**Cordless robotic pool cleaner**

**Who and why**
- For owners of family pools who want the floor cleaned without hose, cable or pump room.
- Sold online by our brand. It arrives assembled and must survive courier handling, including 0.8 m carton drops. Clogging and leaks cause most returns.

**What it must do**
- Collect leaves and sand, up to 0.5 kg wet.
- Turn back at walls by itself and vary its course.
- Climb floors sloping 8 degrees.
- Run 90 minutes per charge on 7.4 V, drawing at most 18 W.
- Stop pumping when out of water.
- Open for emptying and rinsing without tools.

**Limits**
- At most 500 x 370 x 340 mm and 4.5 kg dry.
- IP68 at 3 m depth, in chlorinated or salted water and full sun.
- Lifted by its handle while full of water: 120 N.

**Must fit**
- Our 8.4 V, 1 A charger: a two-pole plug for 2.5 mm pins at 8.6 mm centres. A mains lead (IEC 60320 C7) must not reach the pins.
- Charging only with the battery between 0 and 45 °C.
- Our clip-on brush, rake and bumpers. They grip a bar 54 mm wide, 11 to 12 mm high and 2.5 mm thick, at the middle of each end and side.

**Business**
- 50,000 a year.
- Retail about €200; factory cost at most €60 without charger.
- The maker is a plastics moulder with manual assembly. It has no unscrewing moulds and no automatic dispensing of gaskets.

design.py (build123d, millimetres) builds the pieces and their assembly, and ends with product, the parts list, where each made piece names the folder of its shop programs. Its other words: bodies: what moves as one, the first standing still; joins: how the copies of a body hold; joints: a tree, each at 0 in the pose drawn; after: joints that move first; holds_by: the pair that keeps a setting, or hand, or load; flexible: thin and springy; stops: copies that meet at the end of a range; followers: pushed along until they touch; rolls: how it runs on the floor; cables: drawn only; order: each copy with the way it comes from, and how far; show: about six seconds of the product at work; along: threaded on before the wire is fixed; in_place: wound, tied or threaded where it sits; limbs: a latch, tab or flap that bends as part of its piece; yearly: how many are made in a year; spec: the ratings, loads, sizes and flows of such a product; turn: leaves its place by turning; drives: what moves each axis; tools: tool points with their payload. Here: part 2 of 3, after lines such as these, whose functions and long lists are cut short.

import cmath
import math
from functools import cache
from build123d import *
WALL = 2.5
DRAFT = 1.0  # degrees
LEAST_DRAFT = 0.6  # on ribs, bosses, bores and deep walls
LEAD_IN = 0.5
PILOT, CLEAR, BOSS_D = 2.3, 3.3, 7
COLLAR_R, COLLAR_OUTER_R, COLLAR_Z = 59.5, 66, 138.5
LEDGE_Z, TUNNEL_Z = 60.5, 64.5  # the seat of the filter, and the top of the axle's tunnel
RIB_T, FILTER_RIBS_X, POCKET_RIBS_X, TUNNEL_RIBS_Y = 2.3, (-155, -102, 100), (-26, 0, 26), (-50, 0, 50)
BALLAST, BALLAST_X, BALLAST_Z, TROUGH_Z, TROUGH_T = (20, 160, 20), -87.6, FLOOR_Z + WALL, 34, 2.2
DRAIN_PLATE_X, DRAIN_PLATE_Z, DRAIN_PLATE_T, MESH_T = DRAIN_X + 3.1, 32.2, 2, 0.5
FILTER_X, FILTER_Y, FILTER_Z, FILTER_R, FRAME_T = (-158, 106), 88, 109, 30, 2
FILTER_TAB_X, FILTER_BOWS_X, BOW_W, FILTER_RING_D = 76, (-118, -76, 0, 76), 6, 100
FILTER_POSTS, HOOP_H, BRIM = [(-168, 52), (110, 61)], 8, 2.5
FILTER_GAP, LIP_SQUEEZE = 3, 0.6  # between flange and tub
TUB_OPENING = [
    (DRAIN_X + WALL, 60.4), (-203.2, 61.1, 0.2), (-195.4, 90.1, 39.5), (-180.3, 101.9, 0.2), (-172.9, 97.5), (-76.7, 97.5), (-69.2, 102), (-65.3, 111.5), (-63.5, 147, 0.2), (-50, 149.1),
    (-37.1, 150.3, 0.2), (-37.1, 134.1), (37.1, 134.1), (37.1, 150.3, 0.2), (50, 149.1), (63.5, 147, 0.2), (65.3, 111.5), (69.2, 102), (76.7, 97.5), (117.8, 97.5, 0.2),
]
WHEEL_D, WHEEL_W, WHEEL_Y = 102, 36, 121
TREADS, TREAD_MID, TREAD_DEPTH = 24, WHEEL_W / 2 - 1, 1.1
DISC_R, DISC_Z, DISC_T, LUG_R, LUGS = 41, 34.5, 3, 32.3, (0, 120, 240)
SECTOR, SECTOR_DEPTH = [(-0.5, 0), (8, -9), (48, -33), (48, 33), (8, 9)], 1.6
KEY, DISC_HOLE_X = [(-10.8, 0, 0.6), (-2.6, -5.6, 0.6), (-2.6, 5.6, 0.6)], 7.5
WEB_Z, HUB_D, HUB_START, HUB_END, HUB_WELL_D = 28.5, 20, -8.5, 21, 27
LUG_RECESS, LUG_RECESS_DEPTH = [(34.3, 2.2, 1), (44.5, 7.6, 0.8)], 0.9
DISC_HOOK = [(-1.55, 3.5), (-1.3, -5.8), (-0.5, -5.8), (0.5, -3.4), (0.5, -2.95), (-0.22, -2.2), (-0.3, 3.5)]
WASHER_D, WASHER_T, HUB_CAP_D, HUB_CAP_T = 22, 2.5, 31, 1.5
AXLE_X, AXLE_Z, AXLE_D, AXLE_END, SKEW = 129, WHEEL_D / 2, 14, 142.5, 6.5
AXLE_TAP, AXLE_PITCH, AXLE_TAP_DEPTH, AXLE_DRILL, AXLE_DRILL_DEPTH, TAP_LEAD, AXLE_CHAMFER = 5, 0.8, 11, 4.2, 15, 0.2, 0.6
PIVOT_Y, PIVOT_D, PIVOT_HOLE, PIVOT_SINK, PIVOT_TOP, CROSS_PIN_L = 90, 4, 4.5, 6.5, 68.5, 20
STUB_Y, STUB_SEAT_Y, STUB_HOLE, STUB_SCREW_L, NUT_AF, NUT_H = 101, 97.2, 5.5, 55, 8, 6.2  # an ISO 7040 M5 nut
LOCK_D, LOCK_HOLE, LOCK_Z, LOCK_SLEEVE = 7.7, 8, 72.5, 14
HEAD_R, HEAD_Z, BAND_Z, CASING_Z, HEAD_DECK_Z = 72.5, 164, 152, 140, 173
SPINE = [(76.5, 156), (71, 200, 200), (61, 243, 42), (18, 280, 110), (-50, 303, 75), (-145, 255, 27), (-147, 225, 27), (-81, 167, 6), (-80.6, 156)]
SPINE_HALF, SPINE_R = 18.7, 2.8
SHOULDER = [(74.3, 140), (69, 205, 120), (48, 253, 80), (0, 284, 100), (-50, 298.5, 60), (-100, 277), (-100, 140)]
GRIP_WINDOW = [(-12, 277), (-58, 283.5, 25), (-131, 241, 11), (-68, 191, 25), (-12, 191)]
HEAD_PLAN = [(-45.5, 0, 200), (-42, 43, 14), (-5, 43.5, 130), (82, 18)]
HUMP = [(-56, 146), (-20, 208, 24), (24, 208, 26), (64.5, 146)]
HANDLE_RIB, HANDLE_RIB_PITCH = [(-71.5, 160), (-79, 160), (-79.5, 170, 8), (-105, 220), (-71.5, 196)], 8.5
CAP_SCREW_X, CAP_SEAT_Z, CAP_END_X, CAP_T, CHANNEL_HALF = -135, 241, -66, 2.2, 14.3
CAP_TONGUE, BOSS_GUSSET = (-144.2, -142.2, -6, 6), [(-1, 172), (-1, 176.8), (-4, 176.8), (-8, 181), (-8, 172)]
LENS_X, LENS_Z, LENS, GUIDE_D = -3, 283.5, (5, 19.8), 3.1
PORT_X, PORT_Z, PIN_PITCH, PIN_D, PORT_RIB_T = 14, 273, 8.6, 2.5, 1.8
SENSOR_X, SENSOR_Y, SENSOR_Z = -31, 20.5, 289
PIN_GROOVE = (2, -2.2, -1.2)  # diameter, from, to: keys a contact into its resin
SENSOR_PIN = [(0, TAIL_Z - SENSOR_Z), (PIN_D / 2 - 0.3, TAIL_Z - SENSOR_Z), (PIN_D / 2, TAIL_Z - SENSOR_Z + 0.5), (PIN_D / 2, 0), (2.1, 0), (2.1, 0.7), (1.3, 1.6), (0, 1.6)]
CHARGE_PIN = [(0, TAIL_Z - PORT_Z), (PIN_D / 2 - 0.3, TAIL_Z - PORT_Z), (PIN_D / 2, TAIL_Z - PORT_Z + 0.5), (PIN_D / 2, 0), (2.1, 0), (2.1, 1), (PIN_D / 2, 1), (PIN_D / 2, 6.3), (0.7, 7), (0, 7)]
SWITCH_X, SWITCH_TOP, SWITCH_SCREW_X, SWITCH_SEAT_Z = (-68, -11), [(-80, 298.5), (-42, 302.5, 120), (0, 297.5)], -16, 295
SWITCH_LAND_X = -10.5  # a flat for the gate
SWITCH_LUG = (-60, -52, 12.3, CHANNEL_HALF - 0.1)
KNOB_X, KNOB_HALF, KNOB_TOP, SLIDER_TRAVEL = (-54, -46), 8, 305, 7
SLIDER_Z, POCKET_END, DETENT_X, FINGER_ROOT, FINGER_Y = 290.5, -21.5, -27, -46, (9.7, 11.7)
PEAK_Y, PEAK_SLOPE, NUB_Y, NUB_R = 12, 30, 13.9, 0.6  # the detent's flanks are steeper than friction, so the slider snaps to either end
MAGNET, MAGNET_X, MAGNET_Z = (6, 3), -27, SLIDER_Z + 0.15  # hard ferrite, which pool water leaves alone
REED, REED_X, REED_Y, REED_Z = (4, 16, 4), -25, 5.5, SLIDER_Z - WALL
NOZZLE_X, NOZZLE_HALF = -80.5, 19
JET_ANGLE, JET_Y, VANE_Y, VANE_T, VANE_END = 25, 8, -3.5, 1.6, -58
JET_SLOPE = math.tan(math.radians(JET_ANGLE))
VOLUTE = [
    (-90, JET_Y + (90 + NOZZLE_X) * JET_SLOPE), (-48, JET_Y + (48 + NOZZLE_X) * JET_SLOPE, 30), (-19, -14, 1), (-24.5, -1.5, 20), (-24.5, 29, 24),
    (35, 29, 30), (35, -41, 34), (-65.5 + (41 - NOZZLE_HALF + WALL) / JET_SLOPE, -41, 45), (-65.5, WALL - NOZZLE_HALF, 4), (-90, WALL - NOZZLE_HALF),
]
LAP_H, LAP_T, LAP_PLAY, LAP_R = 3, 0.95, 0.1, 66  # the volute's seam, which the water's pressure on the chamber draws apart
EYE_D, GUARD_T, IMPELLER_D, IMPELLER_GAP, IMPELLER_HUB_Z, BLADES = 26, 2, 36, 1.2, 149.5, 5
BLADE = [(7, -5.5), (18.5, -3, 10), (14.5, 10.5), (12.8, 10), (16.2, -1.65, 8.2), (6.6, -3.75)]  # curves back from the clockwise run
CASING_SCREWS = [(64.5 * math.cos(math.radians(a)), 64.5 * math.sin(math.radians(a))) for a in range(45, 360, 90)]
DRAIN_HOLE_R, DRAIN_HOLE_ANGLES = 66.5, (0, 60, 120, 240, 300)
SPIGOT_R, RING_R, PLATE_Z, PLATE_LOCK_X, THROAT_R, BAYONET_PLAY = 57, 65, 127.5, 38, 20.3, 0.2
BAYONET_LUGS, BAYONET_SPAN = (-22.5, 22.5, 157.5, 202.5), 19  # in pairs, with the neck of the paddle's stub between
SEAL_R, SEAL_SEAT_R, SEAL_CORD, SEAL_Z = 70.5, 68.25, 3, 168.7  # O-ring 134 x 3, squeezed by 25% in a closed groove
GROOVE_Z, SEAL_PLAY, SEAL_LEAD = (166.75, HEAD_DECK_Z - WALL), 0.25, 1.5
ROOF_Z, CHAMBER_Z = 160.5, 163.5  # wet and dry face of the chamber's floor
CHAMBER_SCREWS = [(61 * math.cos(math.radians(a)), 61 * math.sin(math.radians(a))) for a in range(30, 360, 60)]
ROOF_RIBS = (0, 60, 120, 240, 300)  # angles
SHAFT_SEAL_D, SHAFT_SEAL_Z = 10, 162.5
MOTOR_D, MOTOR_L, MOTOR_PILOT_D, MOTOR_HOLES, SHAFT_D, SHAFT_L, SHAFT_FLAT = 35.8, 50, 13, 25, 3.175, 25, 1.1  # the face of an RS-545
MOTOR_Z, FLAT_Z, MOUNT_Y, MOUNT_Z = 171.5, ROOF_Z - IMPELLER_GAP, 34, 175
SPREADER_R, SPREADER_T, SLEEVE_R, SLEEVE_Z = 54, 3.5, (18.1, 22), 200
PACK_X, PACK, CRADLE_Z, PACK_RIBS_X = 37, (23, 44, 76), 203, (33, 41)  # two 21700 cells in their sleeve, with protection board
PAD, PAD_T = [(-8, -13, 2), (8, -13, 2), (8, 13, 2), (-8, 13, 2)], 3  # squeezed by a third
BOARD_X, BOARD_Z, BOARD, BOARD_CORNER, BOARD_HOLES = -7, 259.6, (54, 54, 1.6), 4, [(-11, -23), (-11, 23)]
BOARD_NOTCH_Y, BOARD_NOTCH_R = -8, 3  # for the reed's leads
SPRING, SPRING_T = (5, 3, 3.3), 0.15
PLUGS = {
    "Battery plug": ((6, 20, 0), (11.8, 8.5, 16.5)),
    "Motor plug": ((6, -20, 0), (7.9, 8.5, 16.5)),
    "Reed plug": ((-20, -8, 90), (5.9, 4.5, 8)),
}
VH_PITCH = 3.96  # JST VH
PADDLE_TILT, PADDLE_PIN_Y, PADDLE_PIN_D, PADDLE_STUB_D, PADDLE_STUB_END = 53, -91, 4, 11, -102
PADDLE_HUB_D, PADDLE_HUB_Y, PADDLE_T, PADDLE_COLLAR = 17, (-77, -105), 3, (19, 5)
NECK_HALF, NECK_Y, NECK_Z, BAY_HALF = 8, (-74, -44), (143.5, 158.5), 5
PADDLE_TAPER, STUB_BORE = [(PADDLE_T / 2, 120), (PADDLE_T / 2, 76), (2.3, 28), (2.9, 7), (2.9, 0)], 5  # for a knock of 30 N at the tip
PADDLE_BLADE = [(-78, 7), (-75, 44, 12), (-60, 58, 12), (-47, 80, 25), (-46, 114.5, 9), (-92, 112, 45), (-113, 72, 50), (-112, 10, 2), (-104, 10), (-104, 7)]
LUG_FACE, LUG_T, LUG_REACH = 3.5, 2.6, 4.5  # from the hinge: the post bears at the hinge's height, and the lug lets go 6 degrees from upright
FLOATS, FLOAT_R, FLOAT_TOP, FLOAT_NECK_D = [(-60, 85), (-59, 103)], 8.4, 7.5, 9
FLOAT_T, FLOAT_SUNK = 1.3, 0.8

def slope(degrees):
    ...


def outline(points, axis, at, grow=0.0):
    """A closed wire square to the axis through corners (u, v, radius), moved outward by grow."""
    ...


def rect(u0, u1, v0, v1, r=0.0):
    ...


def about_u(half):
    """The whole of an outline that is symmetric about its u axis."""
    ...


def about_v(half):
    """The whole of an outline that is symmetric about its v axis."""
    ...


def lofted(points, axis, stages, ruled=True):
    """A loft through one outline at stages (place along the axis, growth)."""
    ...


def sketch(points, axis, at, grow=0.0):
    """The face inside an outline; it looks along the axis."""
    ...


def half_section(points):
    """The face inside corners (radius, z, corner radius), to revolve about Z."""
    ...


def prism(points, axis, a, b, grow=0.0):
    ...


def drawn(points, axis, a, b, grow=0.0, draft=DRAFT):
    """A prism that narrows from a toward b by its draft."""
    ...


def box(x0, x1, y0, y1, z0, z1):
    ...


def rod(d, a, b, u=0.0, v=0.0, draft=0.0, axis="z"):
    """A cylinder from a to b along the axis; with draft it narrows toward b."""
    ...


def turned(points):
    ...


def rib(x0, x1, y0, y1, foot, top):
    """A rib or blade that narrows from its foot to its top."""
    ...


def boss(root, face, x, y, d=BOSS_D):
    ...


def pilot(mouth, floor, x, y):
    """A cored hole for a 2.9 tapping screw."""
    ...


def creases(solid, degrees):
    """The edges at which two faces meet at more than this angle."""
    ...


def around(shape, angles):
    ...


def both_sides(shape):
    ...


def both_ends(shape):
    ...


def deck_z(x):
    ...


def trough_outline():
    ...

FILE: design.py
def make_ballast():
    """With the motor mount it outweighs the air in the head: under water each axle bears 3 to 4 N, and holds against the askew jet."""
    with BuildPart() as bar:
        Box(*BALLAST, align=(Align.CENTER, Align.CENTER, Align.MIN))
    return bar.part


def make_ballast_lid():
    """Welded onto the trough, it keeps the water from the steel; its spigot lies on the bar."""
    with BuildPart() as lid:
        extrude(sketch(trough_outline(), "z", TROUGH_Z, TROUGH_T + 0.15), 2)
        with BuildSketch(Plane.XY.offset(BALLAST_Z + BALLAST[2])):
            with Locations((BALLAST_X, 0)):
                Rectangle(BALLAST[0] + 0.5, BALLAST[1] + 1.1)
                Rectangle(BALLAST[0] - 2.5, BALLAST[1] - 2, mode=Mode.SUBTRACT)
        extrude(amount=TROUGH_Z - BALLAST_Z - BALLAST[2])
    return lid.part


# Filter


def dome(t):
    r = FILTER_R
    stages = [(LEDGE_Z - 1, 1.2 - t)] + [(FILTER_Z - r + (r - t) * math.sin(a), (r - t) * math.cos(a) - r) for a in map(math.radians, (4, 22, 40, 58, 74, 90))]
    return lofted(rect(*FILTER_X, -FILTER_Y, FILTER_Y, r + 6), "z", stages)


def brim_outline():
    return rect(FILTER_X[0] - BRIM, FILTER_X[1] + BRIM, -FILTER_Y - BRIM, FILTER_Y + BRIM)


def make_filter_frame():
    """It is moulded over the mesh, whose edge lies buried in its hoop and flange."""
    cover_z = lambda x: deck_z(abs(x) + 1) - WALL - 0.3
    with BuildPart() as frame:
        add([drawn(rect(x - BOW_W / 2, x + BOW_W / 2, -100, 100), "z", LEDGE_Z + 1, FILTER_Z + 1) for x in FILTER_BOWS_X])
        add(drawn(rect(-170, 125, -BOW_W / 2, BOW_W / 2), "z", LEDGE_Z + 1, FILTER_Z + 1))
        extrude(sketch(brim_outline(), "z", LEDGE_Z + 1), HOOP_H - 1)
        with Locations((0, 0, FILTER_Z - FRAME_T)):
            Cylinder(FILTER_RING_D / 2, 3 * FRAME_T)
            Hole(FILTER_RING_D / 2 - 5)
        add(dome(0), mode=Mode.INTERSECT)
        extrude(sketch(about_u(TUB_OPENING), "z", LEDGE_Z, -FILTER_GAP), FRAME_T)
        add(dome(FRAME_T), mode=Mode.SUBTRACT)
        extrude(sketch(brim_outline(), "z", LEDGE_Z), MESH_T, mode=Mode.SUBTRACT)
        # Tabs to lift it by, and posts at the ends of the flange; the cover holds all of them down.
        tab = rect(FILTER_TAB_X - 1.1, FILTER_TAB_X + 1.1, -9, 9, 0.8)
        add(both_ends(drawn(tab, "z", FILTER_Z - 1, cover_z(FILTER_TAB_X), draft=LEAST_DRAFT)))
        add([post for x, y in FILTER_POSTS for post in both_sides(rib(x - 1.5, x + 1.5, y - 4, y + 4, LEDGE_Z + 1, cover_z(x)))])
    return frame.part


def make_filter_mesh():
    with BuildPart() as mesh:
        add(dome(FRAME_T))
        split(bisect_by=Plane.XY.offset(LEDGE_Z))
        extrude(sketch(brim_outline(), "z", LEDGE_Z), MESH_T)
        add(dome(FRAME_T + MESH_T), mode=Mode.SUBTRACT)
    return mesh.part


def make_filter_seal():
    """A soft lip, moulded over the flange's edge, that the tub's wall bends upward all round."""
    edge, top, opening = -FILTER_GAP, LEDGE_Z + FRAME_T, about_u(TUB_OPENING)
    with BuildPart() as seal:
        add(lofted(opening, "z", [(LEDGE_Z, edge + 1.2), (top - 0.4, LIP_SQUEEZE), (top + 0.3, LIP_SQUEEZE)]))
        add(lofted(opening, "z", [(top - 1, edge + 1), (top + 0.3, LIP_SQUEEZE - 0.3)]), mode=Mode.SUBTRACT)
        extrude(sketch(opening, "z", top - 1.5, edge + 0.9), 3.5)
        extrude(sketch(opening, "z", LEDGE_Z, edge), FRAME_T, mode=Mode.SUBTRACT)
        extrude(sketch(opening, "z", top, edge - 2), 3, mode=Mode.SUBTRACT)
    return seal.part


# Running gear


def dish(grow, a, b, draft=DRAFT):
    """The three-notched outline of the wheel's disc, from a to b along the axle."""
    over = (b - a) * 0.1
    notch = drawn(about_u([(LUG_R, 3.2, 2), (48, 12)]), "z", b + over, a - over, -grow, draft)
    return rod(2 * (DISC_R + 0.3 + grow), a, b, draft=draft).cut(*around(notch, LUGS))


def make_wheel():
    r, bore = WHEEL_D / 2, AXLE_D / 2
    crown = lambda d: [(r - 1.9 - d, 1.2), (r - 0.5 - d, 7.5), (r - d, TREAD_MID), (r - 0.5 - d, 26), (r - 1.6 - d, 32.5)]
    groove = lambda side: prism(about_v([(0.7, TREAD_MID), (0.85, TREAD_MID + side * 4), (1.9, TREAD_MID + side * 5), (2.2, TREAD_MID + side * 21)]), "x", 40, 55)
    under_tread = turned([(0, -5), (r - 3, -5), *crown(TREAD_DEPTH), (r - 3.3, 42), (0, 42)])
    hollow = rod(2 * (r - 4.3), -1, WHEEL_W - WALL, draft=LEAST_DRAFT) - dish(2.1, WHEEL_W, WEB_Z - 2.3) - rod(HUB_WELL_D + 4.5, WEB_Z, HUB_END - 2.3, draft=DRAFT)
    spoke = rib(9, r - 3.6, -1, 1, WHEEL_W - 1.5, 6) - rod(HUB_WELL_D + 2, HUB_END - 1, 40) - rod(2 * DISC_R + 2.6, WEB_Z - 1, 40)
    with BuildPart() as wheel:
        revolve(half_section([(0, 0), (r - 3.1, 0), *crown(0), (r - 4.3, WHEEL_W, 1.5), (0, WHEEL_W)]), Axis.Z)
        with PolarLocations(0, TREADS, 180 / TREADS):
            add((groove(1) + groove(-1)) - under_tread, mode=Mode.SUBTRACT)
        add(dish(0, WHEEL_W + 1, WEB_Z) + rod(HUB_WELL_D, WEB_Z + 1, HUB_END, draft=DRAFT), mode=Mode.SUBTRACT)
        with PolarLocations(0, len(LUGS)):
            add(drawn(about_u(LUG_RECESS), "z", WHEEL_W + 0.1, WHEEL_W - LUG_RECESS_DEPTH, draft=10), mode=Mode.SUBTRACT)
        # Hollow, hub and spokes
        add(hollow, mode=Mode.SUBTRACT)
        add(boss(HUB_END - 1, HUB_START, 0, 0, HUB_D))
        with PolarLocations(0, 6, 30):
            add(spoke)
        # The bore widens toward both ends.
        mouth_in, mouth_out = HUB_START - LEAD_IN, HUB_END + 1
        revolve(half_section([(0, mouth_in), (bore + 1, mouth_in), (bore + 0.3, HUB_START + LEAD_IN), (bore + 0.15, 7), (bore + 0.3, mouth_out), (0, mouth_out)]), Axis.Z, mode=Mode.SUBTRACT)
        # Windows for the disc's hooks
        add(around(box(LUG_R - 3.6, LUG_R - 0.1, -3, 3, 20, WEB_Z + 0.5), LUGS), mode=Mode.SUBTRACT)
    return wheel.part


def hook_width():
    return drawn(rect(LUG_R - 5, LUG_R + 5, -2.1, 2.1), "z", DISC_Z, WEB_Z - 6, draft=LEAST_DRAFT)


def make_wheel_disc():
    back, floor = DISC_Z - DISC_T, DISC_Z - SECTOR_DEPTH
    face = [(0, back - 1), (43, back - 1), (43, DISC_Z), (19.6, DISC_Z), (18.8, DISC_Z + 1), (16, DISC_Z + 1), (15.2, DISC_Z + 0.2), (0, DISC_Z + 0.2)]
    ring = turned([(15.5, back), (19.5, back), (19.5, floor - 0.1), (18.8, floor + 0.6), (16.2, floor + 0.6), (15.5, floor - 0.1)])
    with BuildPart() as disc:
        revolve(half_section(face), Axis.Z)
        add(dish(-0.3, back, DISC_Z + 2, 0), mode=Mode.INTERSECT)
        # The sunk sector, with bevelled sides
        add(lofted(SECTOR, "z", [(floor, -1.2), (DISC_Z + 1.2, 1.4)]) - ring, mode=Mode.SUBTRACT)
        # Feet and hooks
        with PolarLocations(0, len(LUGS), 60):
            add(drawn(rect(35, 38, -8, 8, 1), "z", back + 0.5, WEB_Z))
        with PolarLocations(0, len(LUGS)):
            add(prism([(LUG_R + u, WEB_Z + v) for u, v in DISC_HOOK], "y", -3, 3) & hook_width())
        extrude(sketch(KEY, "z", back), 2 * DISC_T, mode=Mode.SUBTRACT)
        with Locations((DISC_HOLE_X, 0, DISC_Z)):
            Hole(1.7)
    return disc.part


def make_hub_cap():
    """Closes the hub over the axle screw. It is shut in between wheel and disc, and keyed by its three-cornered peg."""
    seat = DISC_Z - DISC_T
    with BuildPart() as cap:
        with BuildSketch(Plane.XY.offset(seat)):
            Circle(HUB_CAP_D / 2)
            with Locations((DISC_HOLE_X, 0)):
                Circle(3, mode=Mode.SUBTRACT)
        extrude(amount=-HUB_CAP_T)
        revolve(half_section(rect(HUB_CAP_D / 2 - HUB_CAP_T, HUB_CAP_D / 2, WEB_Z + 0.1, seat - 1)), Axis.Z)
        extrude(sketch(KEY, "z", seat, -0.1), DISC_T + 0.8)
        chamfer(cap.faces().sort_by(Axis.Z)[-1].edges(), 0.3)
        add(drawn(KEY, "z", seat - 2, DISC_Z - 0.7, -1.4), mode=Mode.SUBTRACT)
    return cap.part


def make_wheel_washer():
    with BuildPart() as washer:
        Cylinder(WASHER_D / 2, WASHER_T, align=(Align.CENTER, Align.CENTER, Align.MIN))
        Hole(AXLE_TAP / 2 + 0.2)
    return washer.part


def axle_section(length):
    """A bar along Z from 0, chamfered and tapped at both ends."""
    r, core, tap = AXLE_D / 2, AXLE_DRILL / 2, AXLE_TAP / 2
    hole = [(0, AXLE_DRILL_DEPTH + core / slope(70)), (core, AXLE_DRILL_DEPTH), (core, AXLE_TAP_DEPTH), (tap, AXLE_TAP_DEPTH), (tap, TAP_LEAD), (tap + TAP_LEAD, 0)]
    end = hole + [(r - AXLE_CHAMFER, 0), (r, AXLE_CHAMFER)]
    return half_section(end + [(u, length - v) for u, v in end[::-1]])


def make_axle():
    with BuildPart() as axle:
        revolve(axle_section(2 * AXLE_END), Axis.Z)
        # The countersinks draw the axle onto its pivot pin, either way up.
        with Locations(*[side * Plane.XZ.offset(AXLE_D / 2).location * Pos(0, AXLE_END + PIVOT_Y) for side in (Rot(0, 0, 0), Rot(0, 0, 180))]):
            CounterSinkHole(PIVOT_HOLE / 2, PIVOT_SINK / 2, AXLE_D / 2, 90)
    return axle.part


def make_stub_axle():
    """A sleeve; one long screw draws it into its seat and keeps the wheel on."""
    with BuildPart() as stub:
        Cylinder(AXLE_D / 2, AXLE_END - STUB_Y, align=(Align.CENTER, Align.CENTER, Align.MIN))
        chamfer(stub.edges().filter_by(GeomType.CIRCLE), AXLE_CHAMFER)
        Hole(STUB_HOLE / 2)
        chamfer(stub.edges().filter_by(GeomType.CIRCLE).group_by(SortBy.RADIUS)[0], TAP_LEAD)
    return stub.part


def make_locking_pin():
    r, bead, tip = LOCK_D / 2, LOCK_HOLE / 2 + 0.35, -LOCK_SLEEVE - 10
    beads = [(0, -3.5), (r - 0.3, -3.5), (bead, -1.5), (bead, -0.9), (r - 0.3, 0.2), (0, 0.2)]
    with BuildPart() as pin:
        revolve(half_section([(0, tip), (r - 1, tip), (r, tip + 1.5), (r, 0), (r + 2, 0), (r + 2, 2), (0, 2)]), Axis.Z)
        # Two prongs snap their beads under the sleeve; a pull of about 20 N draws them out over their ramps.
        add((turned(beads) & box(-1.5, 1.5, -6, 6, -5, 1)).translate((0, 0, -LOCK_SLEEVE)))
        extrude(sketch(rect(-0.9, 0.9, tip - 1, -0.5, 0.8), "x", 0), r + 1, both=True, mode=Mode.SUBTRACT)
        # Finger ring
        extrude(sketch(rect(-1.5, 1.5, -2, 2), "z", 1), 4)
        with Locations((0, 0, 12)):
            Torus(8, 1.6, rotation=(0, 90, 0))
    return pin.part


# Head


def spine(t):
    """The ridge that runs over the head and on round the handle."""
    slab = prism(SPINE, "y", -25, 25, -t) & drawn(rect(-200, 200, -SPINE_HALF, SPINE_HALF), "z", 150 - t, 310, -t, 0.68)
    if t:
        return slab
    return slab.fillet(SPINE_R, [e for e in slab.edges() if abs(e.center().Y) > 10 and e.center().Z > 157])


def grip_window(t):
    half = [(0, 0, 1), (6, 0.5, 1.02), (11, 1.8, 1.08), (15, 4.2, 1.24), (18, 7.3, 1.5), (20, 10, 1.7)]
    return lofted(GRIP_WINDOW, "y", [(y * s, grow + k * t) for s, rows in ((-1, half[:0:-1]), (1, half)) for y, grow, k in rows], False)


def drum(t):
    """The round foot of the head, with a hump on either side."""
    hump = drawn(HUMP, "y", 20, 76, 3.4 - t * 1.06, 19)
    side = turned([(0, 150), (HEAD_R + 0.2 - t, 150), (HEAD_R - t, 170, 150), (HEAD_R - 3.2 - t, 215), (0, 215)])
    whole = (box(-90, 90, -90, 90, 151, HEAD_DECK_Z - t).fuse(*both_sides(hump)) & side).solid()
    return whole if t else whole.fillet(2, [e for e in creases(whole, 10) if e.center().Z > 160])


def head_tower(t):
    """The tall middle of the head, with its shoulders and scallops."""
    tower = drawn(about_u(HEAD_PLAN), "z", 156, 305, 0.4 - t, 3)
    shoulders = lofted(SHOULDER, "y", [(-48, -13 - 1.08 * t), (-14, -1.08 * t), (14, -1.08 * t), (48, -13 - 1.08 * t)])
    scallops = prism(about_v([(12.5, 317), (52, 203.5), (52, 130)]), "x", -80, 100, -t)
    whole = (tower & shoulders & scallops & box(-90, 90, -60, 60, 161, 310)).solid()
    return whole if t else whole.fillet(2.5, [e for e in creases(whole, 30) if e.center().Z > 170 and abs(e.center().Y) > 12])


def head_room(t):
    """The sealed room in the head: all of it draws downward."""
    ridge = spine(t)
    saddle = (ridge & box(-80, -20, -30, 30, 150, 205)) - grip_window(t)
    room = drum(t).fuse(head_tower(t), ridge & drawn(rect(-34, 100, -30, 30), "z", 150, 310, WALL - t), saddle)
    room = room & rod(2 * (SEAL_SEAT_R + 0.5 + WALL - t), 155, 310, draft=LEAST_DRAFT)
    return room.cut(*head_pockets(t))


def head_pockets(t):
    """The pockets in the head's outer face, or with t the wall behind them."""
    slider = drawn(rect(-75, POCKET_END, -CHANNEL_HALF, CHANNEL_HALF, 1.5), "z", 305, SLIDER_Z - t, 0.2 + 1.3 * t)
    lens = drawn(lens_outline(), "z", 295, LENS_Z - t, 0.3 + t)
    port = drawn(rect(PORT_X - 4.6, PORT_X + 4.6, -8.6, 8.6, 3), "z", 290, PORT_Z - 1.3 * t, 0.3 + t)
    key = drawn(rect(PORT_X, 30, -1.6, 1.6), "z", 290, PORT_Z - 1.3 * t, 0.3 + t)
    notch = drawn(rect(55, 75, -5.5, 5.5, 3), "z", 262, 235 - t, 0.4 + t)
    slot = drawn(rect(-2.8, 2.8, 59, 80, 2), "z", 210, 178.5 - t, 0.4 + t)
    return [slider, lens, port + key, notch, *both_sides(slot)]


def handle_channels():
    """The two hollows of the handle: the upper under the cap, the lower open toward the nozzle."""
    wall = grip_window(WALL)
    upper = drawn(rect(-160, -38, -CHANNEL_HALF - 0.1, CHANNEL_HALF + 0.1), "z", 305, CAP_SEAT_Z, draft=0.55) - wall - box(-125, -30, -20, 20, 200, 243)
    lower = drawn(rect(-160, -60, -SPINE_HALF + 2.6, SPINE_HALF - 2.6), "z", 150, CAP_SEAT_Z - WALL, draft=0.68) - wall - rod(2 * HEAD_R + 2.4, 215, 149, draft=LEAST_DRAFT)
    return [max(channel.solids(), key=lambda s: s.volume) for channel in (upper, lower)]

def seam_notches():
    """The notches that drain the seam outside the O-ring."""
    return around(prism(rect(-2.6, 2.6, 160, HEAD_Z + SEAL_LEAD, 1), "x", 66.7, 80), (0, 45, 135, 225, 315))


def make_head_shell():
    upper, lower = handle_channels()
    open_bosses = [(x, y) for x, y in CHAMBER_SCREWS if abs(x) > 1]  # the other two lie under the humps
    handle_rib = prism(HANDLE_RIB, "y", -2, 2) & drawn(rect(-120, -60, -RIB_T / 2, RIB_T / 2), "z", 215, 158, draft=0.55)
    bridge = drawn(rect(CAP_END_X - 3.5, CAP_END_X - 1.5, -15.5, 15.5), "z", 275, 300) & prism(SPINE, "y", -20, 20, -CAP_T - 0.1)
    detent = about_v([(0, PEAK_Y, 0.5), (SLIDER_TRAVEL / 2 + 2, PEAK_Y + (SLIDER_TRAVEL / 2 + 2) * slope(PEAK_SLOPE))])
    gland = [(SEAL_SEAT_R - 1, HEAD_Z - 1), (SEAL_R + 1.15, HEAD_Z - 1), (SEAL_R + 0.03, HEAD_Z + SEAL_LEAD), (SEAL_R - 0.02, GROOVE_Z[1]), (SEAL_SEAT_R - 1, GROOVE_Z[1])]
    reed = rect(REED_X - REED[0] / 2, REED_X + REED[0] / 2, REED_Y - REED[1] / 2, REED_Y + REED[1] / 2)
    gusset = (prism(BOSS_GUSSET, "x", -2, 2) & rib(-1, 1, -10, 0, 171, 182)).rotate(Axis.Z, -16).translate((*CHAMBER_SCREWS[0], 0))
    slots = [outline([(a, 10 + g), (c, 10 + g), (c, 16 - g), (b, 16 - g)], "z", z) for z, a, b, c, g in ((HEAD_Z - 1, 71.3, 70.2, 73.4, 0), (180, 71.45, 70.45, 72.45, 0.3))]
    with BuildPart() as shell:
        add((spine(0) - grip_window(0)).fuse(drum(0), head_tower(0), *(rod(9.5, 170, 177, x, y, 8) for x, y in open_bosses)))
        add(both_sides(gusset))
        add([upper, lower], mode=Mode.SUBTRACT)
        add(head_room(WALL), mode=Mode.SUBTRACT)
        # Ribs at the foot of the handle, and the bridge that carries the handle cap
        add([one - grip_window(1.2) for one in (*(handle_rib.translate((0, k * HANDLE_RIB_PITCH, 0)) for k in (-1, 0, 1)), bridge)])
        # The O-ring's bore, with its lead-in, and the roof that closes its groove all round
        revolve(half_section(gland), Axis.Z, mode=Mode.SUBTRACT)
        # The ribs that press the battery down, and the pocket of the reed switch
        add([rib(x - 1, x + 1, -12, 12, 270, CHAMBER_Z + PACK[2] + PAD_T - 1) & head_room(WALL / 2) for x in PACK_RIBS_X])
        add(drawn(reed, "z", REED_Z + 1, REED_Z - 3.5, 1.7) - drawn(reed, "z", REED_Z - 4, REED_Z + 2, 0.2))
        # Bosses for the chamber base, the board, the switch housing and the water sensors
        add([boss(171.5 if (x, y) in open_bosses else 177, 160, x, y, 9.2) for x, y in CHAMBER_SCREWS])
        add([boss(284, BOARD_Z, BOARD_X + x, y, 6.8) & head_tower(1.2) for x, y in BOARD_HOLES])
        add([rod(BOSS_D, 289.5, 282.4, SWITCH_SCREW_X, 0, DRAFT), rod(BOSS_D, 286, SWITCH_SEAT_Z - 2, SWITCH_SCREW_X, 0, DRAFT)])
        add(both_sides(rod(5.6, 286, SENSOR_Z, SENSOR_X, SENSOR_Y, DRAFT)) + both_sides(rod(6.5, 292, 282, SENSOR_X, SENSOR_Y - 0.6, DRAFT) & head_tower(1.2)))
        add(head_pockets(0), mode=Mode.SUBTRACT)
        # The rib between the charging pins keeps a mains plug (IEC 60320 C7) off them.
        add(rib(PORT_X - 5.5, PORT_X + 3.5, -PORT_RIB_T / 2, PORT_RIB_T / 2, PORT_Z - 1, 285) & spine(0.4))
        # The rails on which the slider runs, and the peaks between its two stops
        add([rail - grip_window(1.2) for rail in both_sides(rib(-68, -37, 5.6, 7.4, 276, SLIDER_Z))])
        extrude([sketch([(DETENT_X - SLIDER_TRAVEL / 2 + u, s * v, *r) for u, v, *r in detent], "z", SLIDER_Z - 0.5) for s in (1, -1)], 2.5)
        # Screw holes
        add([pilot(HEAD_Z - 5, 174.5, x, y) for x, y in CHAMBER_SCREWS], mode=Mode.SUBTRACT)
        add([pilot(BOARD_Z, 275, BOARD_X + x, y) for x, y in BOARD_HOLES] + [pilot(SWITCH_SEAT_Z, 284.5, SWITCH_SCREW_X, 0)], mode=Mode.SUBTRACT)
        with Locations((CAP_SCREW_X, 0, CAP_SEAT_Z)):
            Hole(CLEAR / 2, 2 * WALL)
        extrude(sketch(rect(*CAP_TONGUE), "z", CAP_SEAT_Z, 0.2), -WALL - 0.1, mode=Mode.SUBTRACT)
        # The contacts and the light guide are sealed into the wall with epoxy.
        add(both_sides(rod(4.7, 296, SENSOR_Z, SENSOR_X, SENSOR_Y, DRAFT)), mode=Mode.SUBTRACT)
        with Locations(*[(x, s * y, z) for x, y, z in ((PORT_X, PIN_PITCH / 2, PORT_Z), (SENSOR_X, SENSOR_Y, SENSOR_Z)) for s in (1, -1)]):
            Hole(PIN_D / 2 + 0.1, 8)
        with Locations((LENS_X, 0, LENS_Z)):
            Hole(GUIDE_D / 2 + 0.05, 5.5)
        add(seam_notches(), mode=Mode.SUBTRACT)
        # The slots that core out the foot of the ridge
        add(both_sides(Solid.make_loft(slots, True)), mode=Mode.SUBTRACT)
        add(box(-160, 100, -100, 100, 140, HEAD_Z), mode=Mode.SUBTRACT)
    return shell.part


def make_handle_cap():
    """A trim over the handle's hollow; the recovery cord is looped round the whole handle."""
    with BuildPart() as cap:
        extrude(sketch(SPINE, "y", 0), CHANNEL_HALF - 0.7, both=True)
        extrude(sketch(SPINE, "y", 0, -CAP_T), CHANNEL_HALF, both=True, mode=Mode.SUBTRACT)
        add(box(-150, CAP_END_X, -20, 20, CAP_SEAT_Z, 300), mode=Mode.INTERSECT)
        # The tongue stands in the handle's shelf.
        add(drawn(rect(*CAP_TONGUE), "z", CAP_SEAT_Z + 10, CAP_SEAT_Z - WALL - 1.5, 0.05, LEAST_DRAFT) & prism(SPINE, "y", -20, 20, -1))
        # Screw boss
        add(boss(262, CAP_SEAT_Z, CAP_SCREW_X, 0, 6.6) & prism(SPINE, "y", -20, 20, -1))
        add(pilot(CAP_SEAT_Z, 256, CAP_SCREW_X, 0), mode=Mode.SUBTRACT)
    return cap.part


def switch_block(t):
    """The raised middle of the switch housing, t inside its outer face."""
    top = prism(SWITCH_TOP + [(0, 270), (-80, 270)], "y", -20, 20, -t)
    return drawn(about_u([(SWITCH_X[0], 12.3, 3), (SWITCH_X[1], 12.3, 8)]), "z", 286, 305, 1.5 - t, 7) & top


def make_switch_housing():
    skirt = drawn(rect(SWITCH_X[0], SWITCH_X[1] - 1, -15.4, 15.4, 5), "z", 286, 305, 1.2, 5) & prism(SPINE, "y", -20, 20, 2.2)
    window = rect(KNOB_X[0] - SLIDER_TRAVEL, KNOB_X[1] + 0.2, -KNOB_HALF - 0.2, KNOB_HALF + 0.2, 1)
    lug = lofted(rect(*SWITCH_LUG), "z", [(298, 0), (SLIDER_Z + 3, -0.05), (SLIDER_Z + 2.2, -LEAD_IN)])
    with BuildPart() as housing:
        add(switch_block(0))
        fillet(housing.edges().filter_by(lambda e: e.center().Z > 297), 2)
        add(skirt)
        add(switch_block(1.8) - rod(10.4, 310, SWITCH_SEAT_Z - 2, SWITCH_SCREW_X, 0, DRAFT), mode=Mode.SUBTRACT)
        # Rails that guide the slider and hold it down
        add(both_sides(drawn(rect(-65.5, POCKET_END - 1, KNOB_HALF + 0.2, KNOB_HALF + 2), "z", 300, SLIDER_Z + 2.2) & switch_block(1)))
        add(prism(SPINE, "y", -20, 20) - box(CAP_END_X, POCKET_END - 0.5, -10.5, 10.5, 280, 310), mode=Mode.SUBTRACT)
        # Two lugs stand between the handle's walls and keep the housing from turning on its screw
        add(both_sides(lug & prism(SPINE, "y", -20, 20, 1)))
        split(bisect_by=Plane.YZ.offset(SWITCH_LAND_X), keep=Keep.BOTTOM)
        extrude(sketch(window, "z", 297), 13, mode=Mode.SUBTRACT)
        # The screw lies in a notch and draws the housing onto the shell's boss.
        add(drawn(rect(SWITCH_SCREW_X - 3.2, 0, -3.2, 3.2, 3), "z", 310, SWITCH_SEAT_Z, 0.3), mode=Mode.SUBTRACT)
        add([rod(CLEAR, 280, 300, SWITCH_SCREW_X, 0), rod(BOSS_D + 0.4, 280, SWITCH_SEAT_Z - 2, SWITCH_SCREW_X, 0)], mode=Mode.SUBTRACT)
    return housing.part


def make_slider():
    top, knob, end = SLIDER_Z + 2, rect(*KNOB_X, -KNOB_HALF, KNOB_HALF, 1.5), POCKET_END - 1
    inner, outer = FINGER_Y
    plate = about_u([(KNOB_X[0] - 1.5, 8.9, 1), (FINGER_ROOT - 1, 8.9), (FINGER_ROOT + 2, 8.2), (end - 1.5, 6.5), (end - 1.5, 9.4), (end, 9.4)])
    nub = [(DETENT_X - 2.2, outer), (DETENT_X, NUB_Y + 0.35, NUB_R), (DETENT_X + 1.7, outer + 0.6), (DETENT_X + 1.7, inner)]
    finger = [(FINGER_ROOT - 3, 8), (FINGER_ROOT - 3, outer, 1), *nub, (FINGER_ROOT, inner, 0.6), (FINGER_ROOT, 8)]
    with BuildPart() as slider:
        extrude(sketch(plate, "z", top), -1.85)
        # Spring fingers of the detent
        extrude([sketch([(x, s * y, *r) for x, y, *r in finger], "z", top) for s in (1, -1)], -1.75)
        add(drawn(knob, "z", top - 1, KNOB_TOP, draft=LEAST_DRAFT))
        fillet(slider.faces().sort_by(Axis.Z)[-1].edges(), 1.2)
        add(drawn(rect(KNOB_X[0] + 2, KNOB_X[1] - 2, 2 - KNOB_HALF, KNOB_HALF - 2, 0.6), "z", SLIDER_Z - 1, KNOB_TOP - 2, draft=LEAST_DRAFT), mode=Mode.SUBTRACT)
        # The magnet is pressed in from below, where the pocket's floor shuts it in
        add(boss(top - 1, MAGNET_Z + MAGNET[1] + 1.2, MAGNET_X, 0, MAGNET[0] + 2.6))
        add(rod(MAGNET[0] - 0.16, SLIDER_Z, MAGNET_Z + MAGNET[1], MAGNET_X, 0), mode=Mode.SUBTRACT)
    return slider.part


def lens_outline():
    return rect(LENS_X - LENS[0] / 2, LENS_X + LENS[0] / 2, -LENS[1] / 2, LENS[1] / 2, 2.3)


def make_lens():
    with BuildPart() as lens:
        add(drawn(lens_outline(), "z", LENS_Z, 292))
        extrude(sketch(SPINE, "y", 0, -0.3), SPINE_HALF, both=True, mode=Mode.INTERSECT)
        # The light guide reaches down to the board's LED
        add(rod(GUIDE_D, LENS_Z + 1, BOARD_Z + 3, LENS_X, 0, 0.55))
    return lens.part


def make_contact(profile):
    d, start, end = PIN_GROOVE
    with BuildPart() as pin:
        revolve(half_section(profile), Axis.Z)
        revolve(half_section(rect(d / 2, PIN_D, start, end)), Axis.Z, mode=Mode.SUBTRACT)
    return pin.part


def make_sensor_contact():
    return make_contact(SENSOR_PIN)


def make_charging_pin():
    return make_contact(CHARGE_PIN)


def volute_half(seam, floor):
    """The volute's wall and its passage, from the seam to the floor or roof at the given height."""
    way = math.copysign(1, floor - seam)
    wall = drawn(VOLUTE, "z", floor + way, seam, 2.1, LEAST_DRAFT)
    # The vane aims the jet and keeps a finger out.
    vane = [(x, VANE_Y - (x - NOZZLE_X) * JET_SLOPE + s * VANE_T / 2) for x, s in ((-92, 1), (VANE_END, 1), (VANE_END, -1), (-92, -1))]
    passage = drawn(VOLUTE, "z", seam - way * (LAP_H + 1), floor, 0.04, LEAST_DRAFT) - drawn(vane, "z", floor + way, seam - way, 0.1, LEAST_DRAFT)
    hollow = [(NOZZLE_X + WALL, JET_Y + 1.3, 1), (-62, JET_Y + 2.5 + (62 + NOZZLE_X) * JET_SLOPE), (-62, NOZZLE_HALF - WALL), (NOZZLE_X + WALL, NOZZLE_HALF - WALL, 1)]
    return wall & rod(2 * HEAD_R - 3.5, 130, 170), [passage, drawn(hollow, "z", seam - way / 2, floor, 0, LEAST_DRAFT)]


def volute_lap(stages, reach, play=0.0):
    """The tongue along the volute's seam, or with play its rebate, at stages (depth, growth). It reaches not quite to the nozzle."""
    band = lofted(VOLUTE, "z", [(BAND_Z - depth, LAP_T + play + grow) for depth, grow in stages]) - prism(VOLUTE, "z", CASING_Z, ROOF_Z, -0.5)
    return band & rod(2 * reach, ROOF_Z, CASING_Z, draft=DRAFT)


def pack_outline():
    return rect(PACK_X - PACK[0] / 2, PACK_X + PACK[0] / 2, -PACK[1] / 2, PACK[1] / 2, PACK[0] / 2 - 0.5)


def make_chamber_base():
    roof, ledge, top, land = ROOF_Z, GROOVE_Z[0], GROOVE_Z[1] - 0.2, SEAL_R - SEAL_PLAY
    wall, passages = volute_half(BAND_Z, roof)
    skirt = [(0, roof), (69.7, roof), (69.85, BAND_Z), (HEAD_R - 0.2, BAND_Z), (HEAD_R, HEAD_Z)]
    spigot = [(land + 0.03, HEAD_Z), (land, ledge), (SEAL_SEAT_R, ledge), (SEAL_SEAT_R, top - 0.3), (SEAL_SEAT_R - 0.3, top), (66.3, top), (66.1, CHAMBER_Z), (0, CHAMBER_Z)]
    seat, pilot_r = SHAFT_SEAL_D / 2 - 0.1, MOTOR_PILOT_D / 2 + 0.05
    with BuildPart() as base:
        revolve(half_section(skirt + spigot), Axis.Z)
        # The upper half of the nozzle, and the peak under the ridge
        add(drawn(rect(NOZZLE_X, -68, -NOZZLE_HALF, NOZZLE_HALF, 1), "z", HEAD_Z, BAND_Z) - rod(2 * 69.7, 150, 170))
        add(drawn(about_u([(70, 16), (73.5, 15.5, 2), (75.5, 0, 60)]), "z", HEAD_Z, HEAD_Z - 4) - rod(2 * 70.5, 150, 170))
        # The upper half of the volute, ribs against the water's pressure, and the screw bosses
        add([wall, *around(rib(20, 70.5, -0.9, 0.9, roof + 1, BAND_Z + 0.5), ROOF_RIBS)])
        # The tongue keeps the volute shut at depth, and leads the casing on
        add(volute_lap([(-1, 0.01), (LAP_H - LEAD_IN, -0.03), (LAP_H, -0.3)], LAP_R))
        add(passages, mode=Mode.SUBTRACT)
        add([boss(HEAD_Z, roof - 1, x, y, 10.6) for x, y in CHAMBER_SCREWS] + [boss(roof + 1, BAND_Z, x, y) for x, y in CASING_SCREWS])
        with Locations(*[(x, y, HEAD_Z) for x, y in CHAMBER_SCREWS]):
            CounterBoreHole(CLEAR / 2, 3.6, 1.2, 9)  # for an O-ring 4 x 1.5
        add([pilot(BAND_Z, roof + 0.3, x, y) for x, y in CASING_SCREWS], mode=Mode.SUBTRACT)
        # Seats of the shaft seal and the motor's pilot, posts for the motor mount, and the battery's cradle, which also shields it from the motor
        revolve(half_section([(0, roof + 1), (7.8, roof + 1), (7.7, 168.8), (0, 168.8)]), Axis.Z)
        revolve(half_section([(0, 158), (2.1, 158), (2.1, SHAFT_SEAL_Z), (seat, SHAFT_SEAL_Z), (seat, 166.5), (pilot_r, 166.8), (pilot_r, 170), (0, 170)]), Axis.Z, mode=Mode.SUBTRACT)
        add(both_sides(boss(roof + 1, MOUNT_Z, 0, MOUNT_Y)))
        add(both_sides(pilot(MOUNT_Z, CHAMBER_Z + 0.5, 0, MOUNT_Y)), mode=Mode.SUBTRACT)
        add(drawn(pack_outline(), "z", roof + 1, CRADLE_Z, 2.5, LEAST_DRAFT) - drawn(pack_outline(), "z", CRADLE_Z + 1, roof, 0.7, LEAST_DRAFT))
        # The skirt is notched over the neck of the paddle's stub.
        add(drawn(rect(-NECK_HALF, NECK_HALF, -80, -66), "z", BAND_Z - 1, NECK_Z[1] + 0.3, 0.4), mode=Mode.SUBTRACT)
    return base.part


def stub_hole():
    """The paddle stub's cross hole, with a lead-in at either end."""
    r, mouth = PADDLE_PIN_D / 2 - 0.02, PADDLE_STUB_D / 2 - 1
    half = [(0, 8), (r + 0.3 * (8 - mouth), 8), (r, mouth)]
    return turned(about_u(half)).rotate(Axis.Y, 90).translate((0, PADDLE_PIN_Y, BAND_Z))


def stub_bore():
    return rod(STUB_BORE + 0.3, PADDLE_STUB_END - 1, PADDLE_HUB_Y[0] + 1.5, 0, BAND_Z, LEAST_DRAFT, "y")


def bayonet_lug(r0, r1, z0, z1, span, flare=0.0):
    section = [(r0, z0), (r1, z0), (r1 + flare, z1), (r0 - flare, z1)]
    return Solid.revolve(Face(outline(section, "y", 0)), span, Axis.Z).rotate(Axis.Z, 90 - span / 2)


def lug_windows():
    """The windows in the casing's floor above its lugs."""
    return around(bayonet_lug(51.3, 54.95, PLATE_Z + WALL, CASING_Z + WALL + 1, BAYONET_SPAN + 4, 0.2), BAYONET_LUGS)


def rim_notches():
    return around(prism(rect(-2, 2, BAND_Z - 1.2, 155), "x", 68, 75), DRAIN_HOLE_ANGLES)


def stub_bay(grow=0.0):
    """The hollow of the neck behind the paddle's stub; its floor falls with the bowl's."""
    high, low = NECK_Z[0] + 3 - grow, CASING_Z + WALL - grow
    floor = prism([(-80, high), (-68 - grow, high), (-62.5 - grow, low), (-40, low), (-40, 170), (-80, 170)], "x", -10, 10)
    return drawn(rect(-BAY_HALF, BAY_HALF, NECK_Y[0] + 1, NECK_Y[1] + 0.3, 1), "z", NECK_Z[1] + 0.5, CASING_Z, grow) & floor


def about_seam(points, reach):
    """A prism that is widest at the casing's rim and narrows both ways."""
    return lofted(points, "z", [(BAND_Z + way * reach, -abs(way) * reach * slope(DRAFT)) for way in (-1, 0, 1)])


def casing_bowl():
    """All that lies inside the middle of the casing's wall."""
    floor = CASING_Z + WALL - 1
    return turned([(0, floor), (64, floor), (69.8, 146.6), (71, BAND_Z), (0, BAND_Z)])


def make_pump_casing():
    floor, inside = CASING_Z + WALL, casing_bowl()
    wall, passages = volute_half(BAND_Z, floor)
    bowl = [(EYE_D / 2, CASING_Z), (64.5, CASING_Z, 4), (71, 146, 8), (HEAD_R - 0.2, BAND_Z), (69.8, BAND_Z), (68.7, 147.2, 5.5), (63.6, floor, 1.5), (EYE_D / 2, floor)]
    eye = [(0, CASING_Z - 1), (EYE_D / 2 + 2, CASING_Z - 1), (EYE_D / 2, CASING_Z + 1), (EYE_D / 2, floor + 1), (0, floor + 1)]
    spigot = [(54.9, PLATE_Z), (SPIGOT_R - LEAD_IN, PLATE_Z), (SPIGOT_R - 0.05, PLATE_Z + LEAD_IN), (SPIGOT_R + 0.1, CASING_Z + 1), (54.75, CASING_Z + 1)]
    flange = rod(PADDLE_COLLAR[0], -72, -78, 0, BAND_Z, axis="y") & about_seam(rect(-12, 12, PADDLE_HUB_Y[0] + 0.5, NECK_Y[0] + 1), 10)
    side = prism([(NECK_Y[0], NECK_Z[0]), (-67, NECK_Z[0]), (-63, floor - 1), (NECK_Y[1] + 2, floor - 1), (NECK_Y[1] + 2, BAND_Z - 0.3), (NECK_Y[1], BAND_Z - 0.3), (NECK_Y[1] - 12, NECK_Z[1]), (NECK_Y[0], NECK_Z[1])], "x", -10, 10)
    neck = about_seam(rect(-NECK_HALF, NECK_HALF, NECK_Y[0], NECK_Y[1] + 2), 12) & side
    r, root, end = PADDLE_STUB_D / 2, -PADDLE_HUB_Y[0], -PADDLE_STUB_END
    stub = turned([(0, root - 2), (r + 1.3, root - 2), (r + 1.3, root - 0.8), (r, root + 1.4), (r, end - LEAD_IN), (r - LEAD_IN, end), (0, end)])
    with BuildPart() as casing:
        revolve(half_section(bowl), Axis.Z)
        add(drawn(rect(NOZZLE_X, -60, -NOZZLE_HALF, NOZZLE_HALF, 1), "z", BAND_Z, CASING_Z, -0.2) - inside)
        # The lower half of the volute, and the eye with its bell mouth and finger guard
        add(wall & inside)
        add(passages, mode=Mode.SUBTRACT)
        revolve(half_section(eye), Axis.Z, mode=Mode.SUBTRACT)
        add(around(box(-EYE_D, EYE_D, -GUARD_T / 2, GUARD_T / 2, CASING_Z, floor), (0, 90)))
        # Screw wells and drain holes, which break out through the bevel
        add([rod(10, BAND_Z, floor - 1, x, y, -LEAST_DRAFT) & inside for x, y in CASING_SCREWS])
        add([boss(CASING_Z - 1, BAND_Z - WALL, x, y, 6.8) + rod(CLEAR, 145, 155, x, y) for x, y in CASING_SCREWS], mode=Mode.SUBTRACT)
        add(around(rod(3.6, CASING_Z - 2, BAND_Z - 2, DRAIN_HOLE_R, 0), DRAIN_HOLE_ANGLES), mode=Mode.SUBTRACT)
        add(rim_notches(), mode=Mode.SUBTRACT)
        # The spigot turns in the sliding ring; it carries the lugs of the bayonet, beside the boss for the locking screw
        revolve(half_section(spigot), Axis.Z)
        add(around(bayonet_lug(51.6, 55.5, PLATE_Z, PLATE_Z + WALL, BAYONET_SPAN), BAYONET_LUGS))
        add(lug_windows(), mode=Mode.SUBTRACT)
        add(boss(CASING_Z + 1, PLATE_Z, PLATE_LOCK_X, 0))
        add(pilot(PLATE_Z, CASING_Z - 0.5, PLATE_LOCK_X, 0), mode=Mode.SUBTRACT)
        # Hollow stub for the paddle, on a deep channel that ties it to the bowl and the volute
        add([flange, neck, stub.rotate(Axis.X, 90).translate((0, 0, BAND_Z))])
        add(stub_bay(), mode=Mode.SUBTRACT)
        add([stub_bore(), stub_hole()], mode=Mode.SUBTRACT)
        # The rebate for the chamber base's tongue
        add(volute_lap([(-1, 0.01), (LAP_H + 0.3, -0.04)], LAP_R + 0.5, LAP_PLAY), mode=Mode.SUBTRACT)
    return casing.part


def make_impeller():
    """The shaft's flat drives it. It stands against the flat's shoulder, and a push-on washer keeps it there."""
    tips, bore = CASING_Z + WALL + IMPELLER_GAP, SHAFT_D / 2 + 0.03
    with BuildPart() as impeller:
        with BuildSketch(Plane.XY.offset(FLAT_Z)):
            Circle(IMPELLER_D / 2)
        extrude(amount=-2)
        add(rod(8, FLAT_Z - 1, IMPELLER_HUB_Z, draft=DRAFT))
        with PolarLocations(0, BLADES):
            add(drawn(BLADE, "z", FLAT_Z - 1, tips, 0.05) & rod(IMPELLER_D - 0.2, tips - 1, FLAT_Z))
        hole = turned([(0, tips), (bore, tips), (bore, FLAT_Z - 0.4), (bore + 0.8, FLAT_Z + 0.4), (0, FLAT_Z + 0.4)])
        add(hole - box(SHAFT_FLAT + 0.03, 3, -3, 3, tips - 1, FLAT_Z + 1), mode=Mode.SUBTRACT)
    return impeller.part


def make_motor_mount():
    """It takes the motor's 4 W from its face and can, and spreads them over the chamber's wetted floor: about 20 K of rise.
    Its weight, low in the head, cancels most of the head's lift, which would otherwise brake the swivel."""
    floor, top, face, (bore, sleeve) = CHAMBER_Z, CHAMBER_Z + SPREADER_T, MOTOR_Z - WALL, SLEEVE_R
    pilot_r = MOTOR_PILOT_D / 2 + 0.1
    section = [
        (pilot_r + 0.1, face), (bore, face, 0.5), (bore + 0.25, floor), (SPREADER_R, floor), (SPREADER_R - 0.1, top), (sleeve, top, 1.5),
        (sleeve - 0.4, SLEEVE_Z), (bore + 0.6, SLEEVE_Z), (bore, MOTOR_Z, 0.4), (pilot_r + 0.1, MOTOR_Z), (pilot_r, face + WALL / 2),
    ]
    bay = rect(sleeve + 1.2, 80, -PACK[1] / 2 - 3, PACK[1] / 2 + 3, 12)
    r = BOSS_D / 2 + 3
    cup = turned([(0, top - 1), (r + 1.2, top - 1), (r + 1.2, top), (r, top, 0.8), (r - 0.35, MOUNT_Z + WALL, 0.8), (0, MOUNT_Z + WALL)])
    with BuildPart() as mount:
        revolve(half_section(section), Axis.Z)
        add(drawn(bay, "z", top + 2, floor - 1, 0.9, 3) - rod(2 * sleeve + 0.2, floor - 2, top + 3), mode=Mode.SUBTRACT)
        add(drawn(rect(-70, 0.5 - SPREADER_R, -20, 20), "z", top + 0.1, floor - 0.1, 0.1, 1.6), mode=Mode.SUBTRACT)  # a flat for the gate
        # Cups stand over the chamber's two posts.
        add(both_sides(cup.translate((0, MOUNT_Y, 0))))
        add(both_sides(rod(BOSS_D + 1, floor - 0.5, MOUNT_Z, 0, MOUNT_Y, 2)), mode=Mode.SUBTRACT)
        add(both_sides(rod(CLEAR + 0.4, MOUNT_Z + WALL + 0.5, MOUNT_Z - 0.5, 0, MOUNT_Y, 3.5)), mode=Mode.SUBTRACT)
        add(both_sides(rod(3.6, MOTOR_Z + 0.5, face - 0.5, 0, MOTOR_HOLES / 2, 3.5)), mode=Mode.SUBTRACT)
    return mount.part


def make_sliding_ring():
    bore, foot = SPIGOT_R + 0.6, COLLAR_Z - 5.5
    skirt = [(bore, CASING_Z - LEAD_IN), (bore + 0.05, foot), (COLLAR_R - 0.65, foot), (COLLAR_R - 0.35, foot + 0.3), (COLLAR_R - 0.25, COLLAR_Z)]
    with BuildPart() as ring:
        revolve(half_section(skirt + [(RING_R, COLLAR_Z), (RING_R, CASING_Z), (bore + 0.4, CASING_Z)]), Axis.Z)
    return ring.part


def make_screw_plate():
    under = PLATE_Z - WALL
    collar = [(51.2, PLATE_Z), (51.1, 133), (49, 133), (48.9, PLATE_Z)]
    throat = [(THROAT_R + 2.3, PLATE_Z), (THROAT_R + 2.1, CASING_Z - 0.2), (THROAT_R + 0.2, CASING_Z - 0.2), (THROAT_R, under)]
    with BuildPart() as plate:
        revolve(half_section([(RING_R, under), (RING_R, PLATE_Z), *collar, *throat]), Axis.Z)
        add(both_ends(bayonet_lug(50.5, 54.2, PLATE_Z + WALL + BAYONET_PLAY, 132.8, 50)))
        # Two wings to turn it by
        add(both_sides(drawn(rect(-1, 1, 26, 46), "z", PLATE_Z - 1, PLATE_Z - 9)))
        with Locations((PLATE_LOCK_X, 0, PLATE_Z)):
            Hole(CLEAR / 2)
    return plate.part


def paddle_lug():
    """The lug that meets a stop post while the paddle is laid back."""
    return drawn(rect(-LUG_FACE - LUG_T, -LUG_FACE, -LUG_REACH, 8, 0.6), "y", PADDLE_HUB_Y[1] + 1, -116, draft=LEAST_DRAFT).rotate(Axis.Y, PADDLE_TILT)


def paddle_bore():
    r, mouth, end = PADDLE_STUB_D / 2 + 0.4, -PADDLE_HUB_Y[0], 0.6 - PADDLE_STUB_END
    return turned([(0, mouth - 1), (r + 1.5, mouth - 1), (r, mouth + 1.5), (r - 0.26, end), (0, end)]).rotate(Axis.X, 90)


def make_paddle():
    """Upright, about its hinge."""
    r = PADDLE_PIN_D / 2
    way, across = cmath.rect(11, -math.radians(PADDLE_TILT)), cmath.rect(r, -math.radians(PADDLE_TILT + 90))
    slot = [(0, r), (11, r), (11, (across + way).imag), ((across + way).real, (across + way).imag), (across.real, across.imag)]
    with BuildPart() as paddle:
        add(rod(PADDLE_HUB_D, *PADDLE_HUB_Y, axis="y"))
        add(rod(PADDLE_COLLAR[0], PADDLE_HUB_Y[0], PADDLE_HUB_Y[0] - PADDLE_COLLAR[1], axis="y"))
        add(prism(PADDLE_BLADE, "x", -3, 3) & prism(about_v(PADDLE_TAPER), "y", -120, -40))
        add(paddle_lug())
        add(paddle_bore(), mode=Mode.SUBTRACT)
        # The pin runs in two slots, whose ends stop the swing.
        extrude([sketch([(s * u, s * v) for u, v in slot], "y", PADDLE_PIN_Y) for s in (1, -1)], r + 0.3, both=True, mode=Mode.SUBTRACT)
        # Each float is welded into a shallow seat; behind it stands a stepped boss for the anvil.
        with Locations(*[Plane.YZ * Pos(y, z) for y, z in FLOATS]):
            add([rod(2 * FLOAT_R - 2, 0, -2.5, draft=DRAFT), rod(FLOAT_NECK_D, 0, -5.5, draft=DRAFT)])
            add([rod(5.5, -6, -1, draft=DRAFT), rod(2 * (FLOAT_R - FLOAT_T / 2), PADDLE_T, PADDLE_T / 2 - FLOAT_SUNK)], mode=Mode.SUBTRACT)
    return paddle.part


def make_float():
    """A hollow cap. The air in the two rights the paddle with 2.5 N mm: enough to draw the lug off the post, and little
    enough for the drag of the swinging head to lay the paddle back before the next post."""
    seat, inner, tongue = PADDLE_T / 2, FLOAT_R - FLOAT_T, FLOAT_R - FLOAT_T / 2 - 0.03
    hollow = [(0, FLOAT_TOP - FLOAT_T), (inner - 0.1, FLOAT_TOP - FLOAT_T, 3.2), (inner, seat - FLOAT_SUNK)]
    with BuildPart() as button:
        revolve(half_section(hollow + [(tongue, seat - FLOAT_SUNK), (tongue, seat), (FLOAT_R, seat), (FLOAT_R - 0.05, FLOAT_TOP, 4.6), (0, FLOAT_TOP)]), Axis.Z)
    return button.part


def make_board():
    with BuildPart() as board:
        with BuildSketch():
            Rectangle(*BOARD[:2])
            chamfer(vertices(), BOARD_CORNER)
            with Locations(*BOARD_HOLES):
                Circle(1.6, mode=Mode.SUBTRACT)
            with Locations((-BOARD[0] / 2, BOARD_NOTCH_Y)):
                Circle(BOARD_NOTCH_R, mode=Mode.SUBTRACT)
            for name, pins in (("Battery plug", 3), ("Motor plug", 2)):
                with Locations(PLUGS[name][0][:2]), GridLocations(VH_PITCH, 0, pins, 1):
                    Circle(0.85, mode=Mode.SUBTRACT)
        extrude(amount=BOARD[2])
    return board.part


# Bought parts


def make_screw(d, length, head_d, head_h, point):
    """A pan-head screw with a cross recess."""
    with BuildPart() as screw:
        shank = [(0, -length), (d * (0.1 if point > 1 else 0.38), -length), (d / 2, point - length), (d / 2, 0)]
        revolve(half_section(shank + [(head_d / 2, 0), (head_d / 2, head_h * 0.5), (head_d * 0.31, head_h), (0, head_h)]), Axis.Z)
        add(around(box(-head_d * 0.27, head_d * 0.27, -d * 0.12, d * 0.12, head_h * 0.4, head_h + 1), (0, 90)), mode=Mode.SUBTRACT)
    return screw.part


def make_dowel(d, length):
    with BuildPart() as dowel:
        Cylinder(d / 2, length, align=(Align.CENTER, Align.CENTER, Align.MIN))
        chamfer(dowel.edges().filter_by(GeomType.CIRCLE), d / 10)
    return dowel.part


def make_grooved_stud():
    with BuildPart() as stud:
        r = PIVOT_D / 2
        revolve(half_section([(0, -CROSS_PIN_L), (r - 0.4, -CROSS_PIN_L), (r, 1.2 - CROSS_PIN_L), (r, 0), (3.5, 0), (3.5, 2.4, 2.3), (0, 2.4)]), Axis.Z)
    return stud.part


def make_lock_nut():
    with BuildPart() as nut:
        with BuildSketch():
            RegularPolygon(NUT_AF / 2, 6, major_radius=False)
        extrude(amount=4.7)
        revolve(half_section([(0, 4.7), (3.75, 4.7), (3.2, NUT_H), (0, NUT_H)]), Axis.Z)
        Hole(AXLE_TAP / 2)
    return nut.part


def make_o_ring(bore, cord):
    with BuildPart() as ring:
        Torus((bore + cord) / 2, cord / 2)
    return ring.part

def make_motor_can():
    with BuildPart() as can:
        r, nose = MOTOR_D / 2, MOTOR_PILOT_D / 2
        revolve(half_section([(0, -4.5), (nose, -4.5), (nose, 0), (r, 0, 1), (r, MOTOR_L, 1), (nose, MOTOR_L), (nose, MOTOR_L + 4), (0, MOTOR_L + 4)]), Axis.Z)
        add(both_sides(box(-2, 2, 13.7, 14.3, MOTOR_L - 1, MOTOR_L + 6)))
        add([rod(SHAFT_D + 0.06, -5, MOTOR_L + 2), rod(23.6, 6, MOTOR_L - 6), *both_sides(rod(3, -1, 5, 0, MOTOR_HOLES / 2))], mode=Mode.SUBTRACT)
    return can.part


def make_motor_rotor():
    with BuildPart() as rotor:
        add([rod(SHAFT_D, -SHAFT_L, MOTOR_L + 1.5), rod(23, 6.2, MOTOR_L - 6.2)])
        add(box(SHAFT_FLAT, 3, -3, 3, -SHAFT_L, FLAT_Z - MOTOR_Z), mode=Mode.SUBTRACT)
    return rotor.part


def make_shaft_seal():
    with BuildPart() as seal:
        revolve(half_section([(SHAFT_D / 2, 0), (2.4, 0), (2.6, 2.6), (4, 2.6), (4, 0), (SHAFT_SEAL_D / 2, 0), (SHAFT_SEAL_D / 2, 4), (2, 4), (SHAFT_D / 2, 1)]), Axis.Z)
    return seal.part


def make_push_on_washer():
    r = SHAFT_D / 2 - 0.02
    with BuildPart() as washer:
        revolve(half_section([(4.85, 0), (3.2, 0), (r, -1.05), (r, -1.3), (3.3, -0.2), (4.85, -0.2)]), Axis.Z)
    return washer.part


def make_battery_pack():
    with BuildPart() as pack:
        with BuildSketch():
            RectangleRounded(*PACK[:2], PACK[0] / 2 - 0.5)
        extrude(amount=PACK[2])
    return pack.part


def make_battery_pad():
    with BuildPart() as pad:
        extrude(sketch(PAD, "z", 0), PAD_T)
    return pad.part


def make_magnet():
    with BuildPart() as magnet:
        Cylinder(MAGNET[0] / 2, MAGNET[1], align=(Align.CENTER, Align.CENTER, Align.MIN))
    return magnet.part


def make_reed_switch():
    with BuildPart() as reed:
        Box(*REED, align=(Align.CENTER, Align.CENTER, Align.MAX))
    return reed.part


def make_spring_contact():
    """A C of strip, soldered by its foot; it is drawn free, and the contact's tail bends it down."""
    length, width, height = SPRING
    with BuildPart() as spring:
        with BuildSketch(Plane.XZ):
            with Locations((1, height / 2)):
                SlotOverall(length + 4, height)
                SlotOverall(length + 4 - 2 * SPRING_T, height - 2 * SPRING_T, mode=Mode.SUBTRACT)
            split(bisect_by=Plane.YZ.offset(length / 2 - 0.3), keep=Keep.BOTTOM)
        extrude(amount=width / 2, both=True)
    return spring.part


def make_plug(length, width, height):
    """A keyed header with its plug pushed home."""
    with BuildPart() as plug:
        Box(length, width, height - 2, align=(Align.CENTER, Align.CENTER, Align.MIN))
        Box(length - 1.4, width - 1.4, height, align=(Align.CENTER, Align.CENTER, Align.MIN))
    return plug.part


# Places

FLIP, HALF_TURN = Rot(180, 0, 0), Rot(0, 0, 180)
SIDES = [Location(), HALF_TURN]
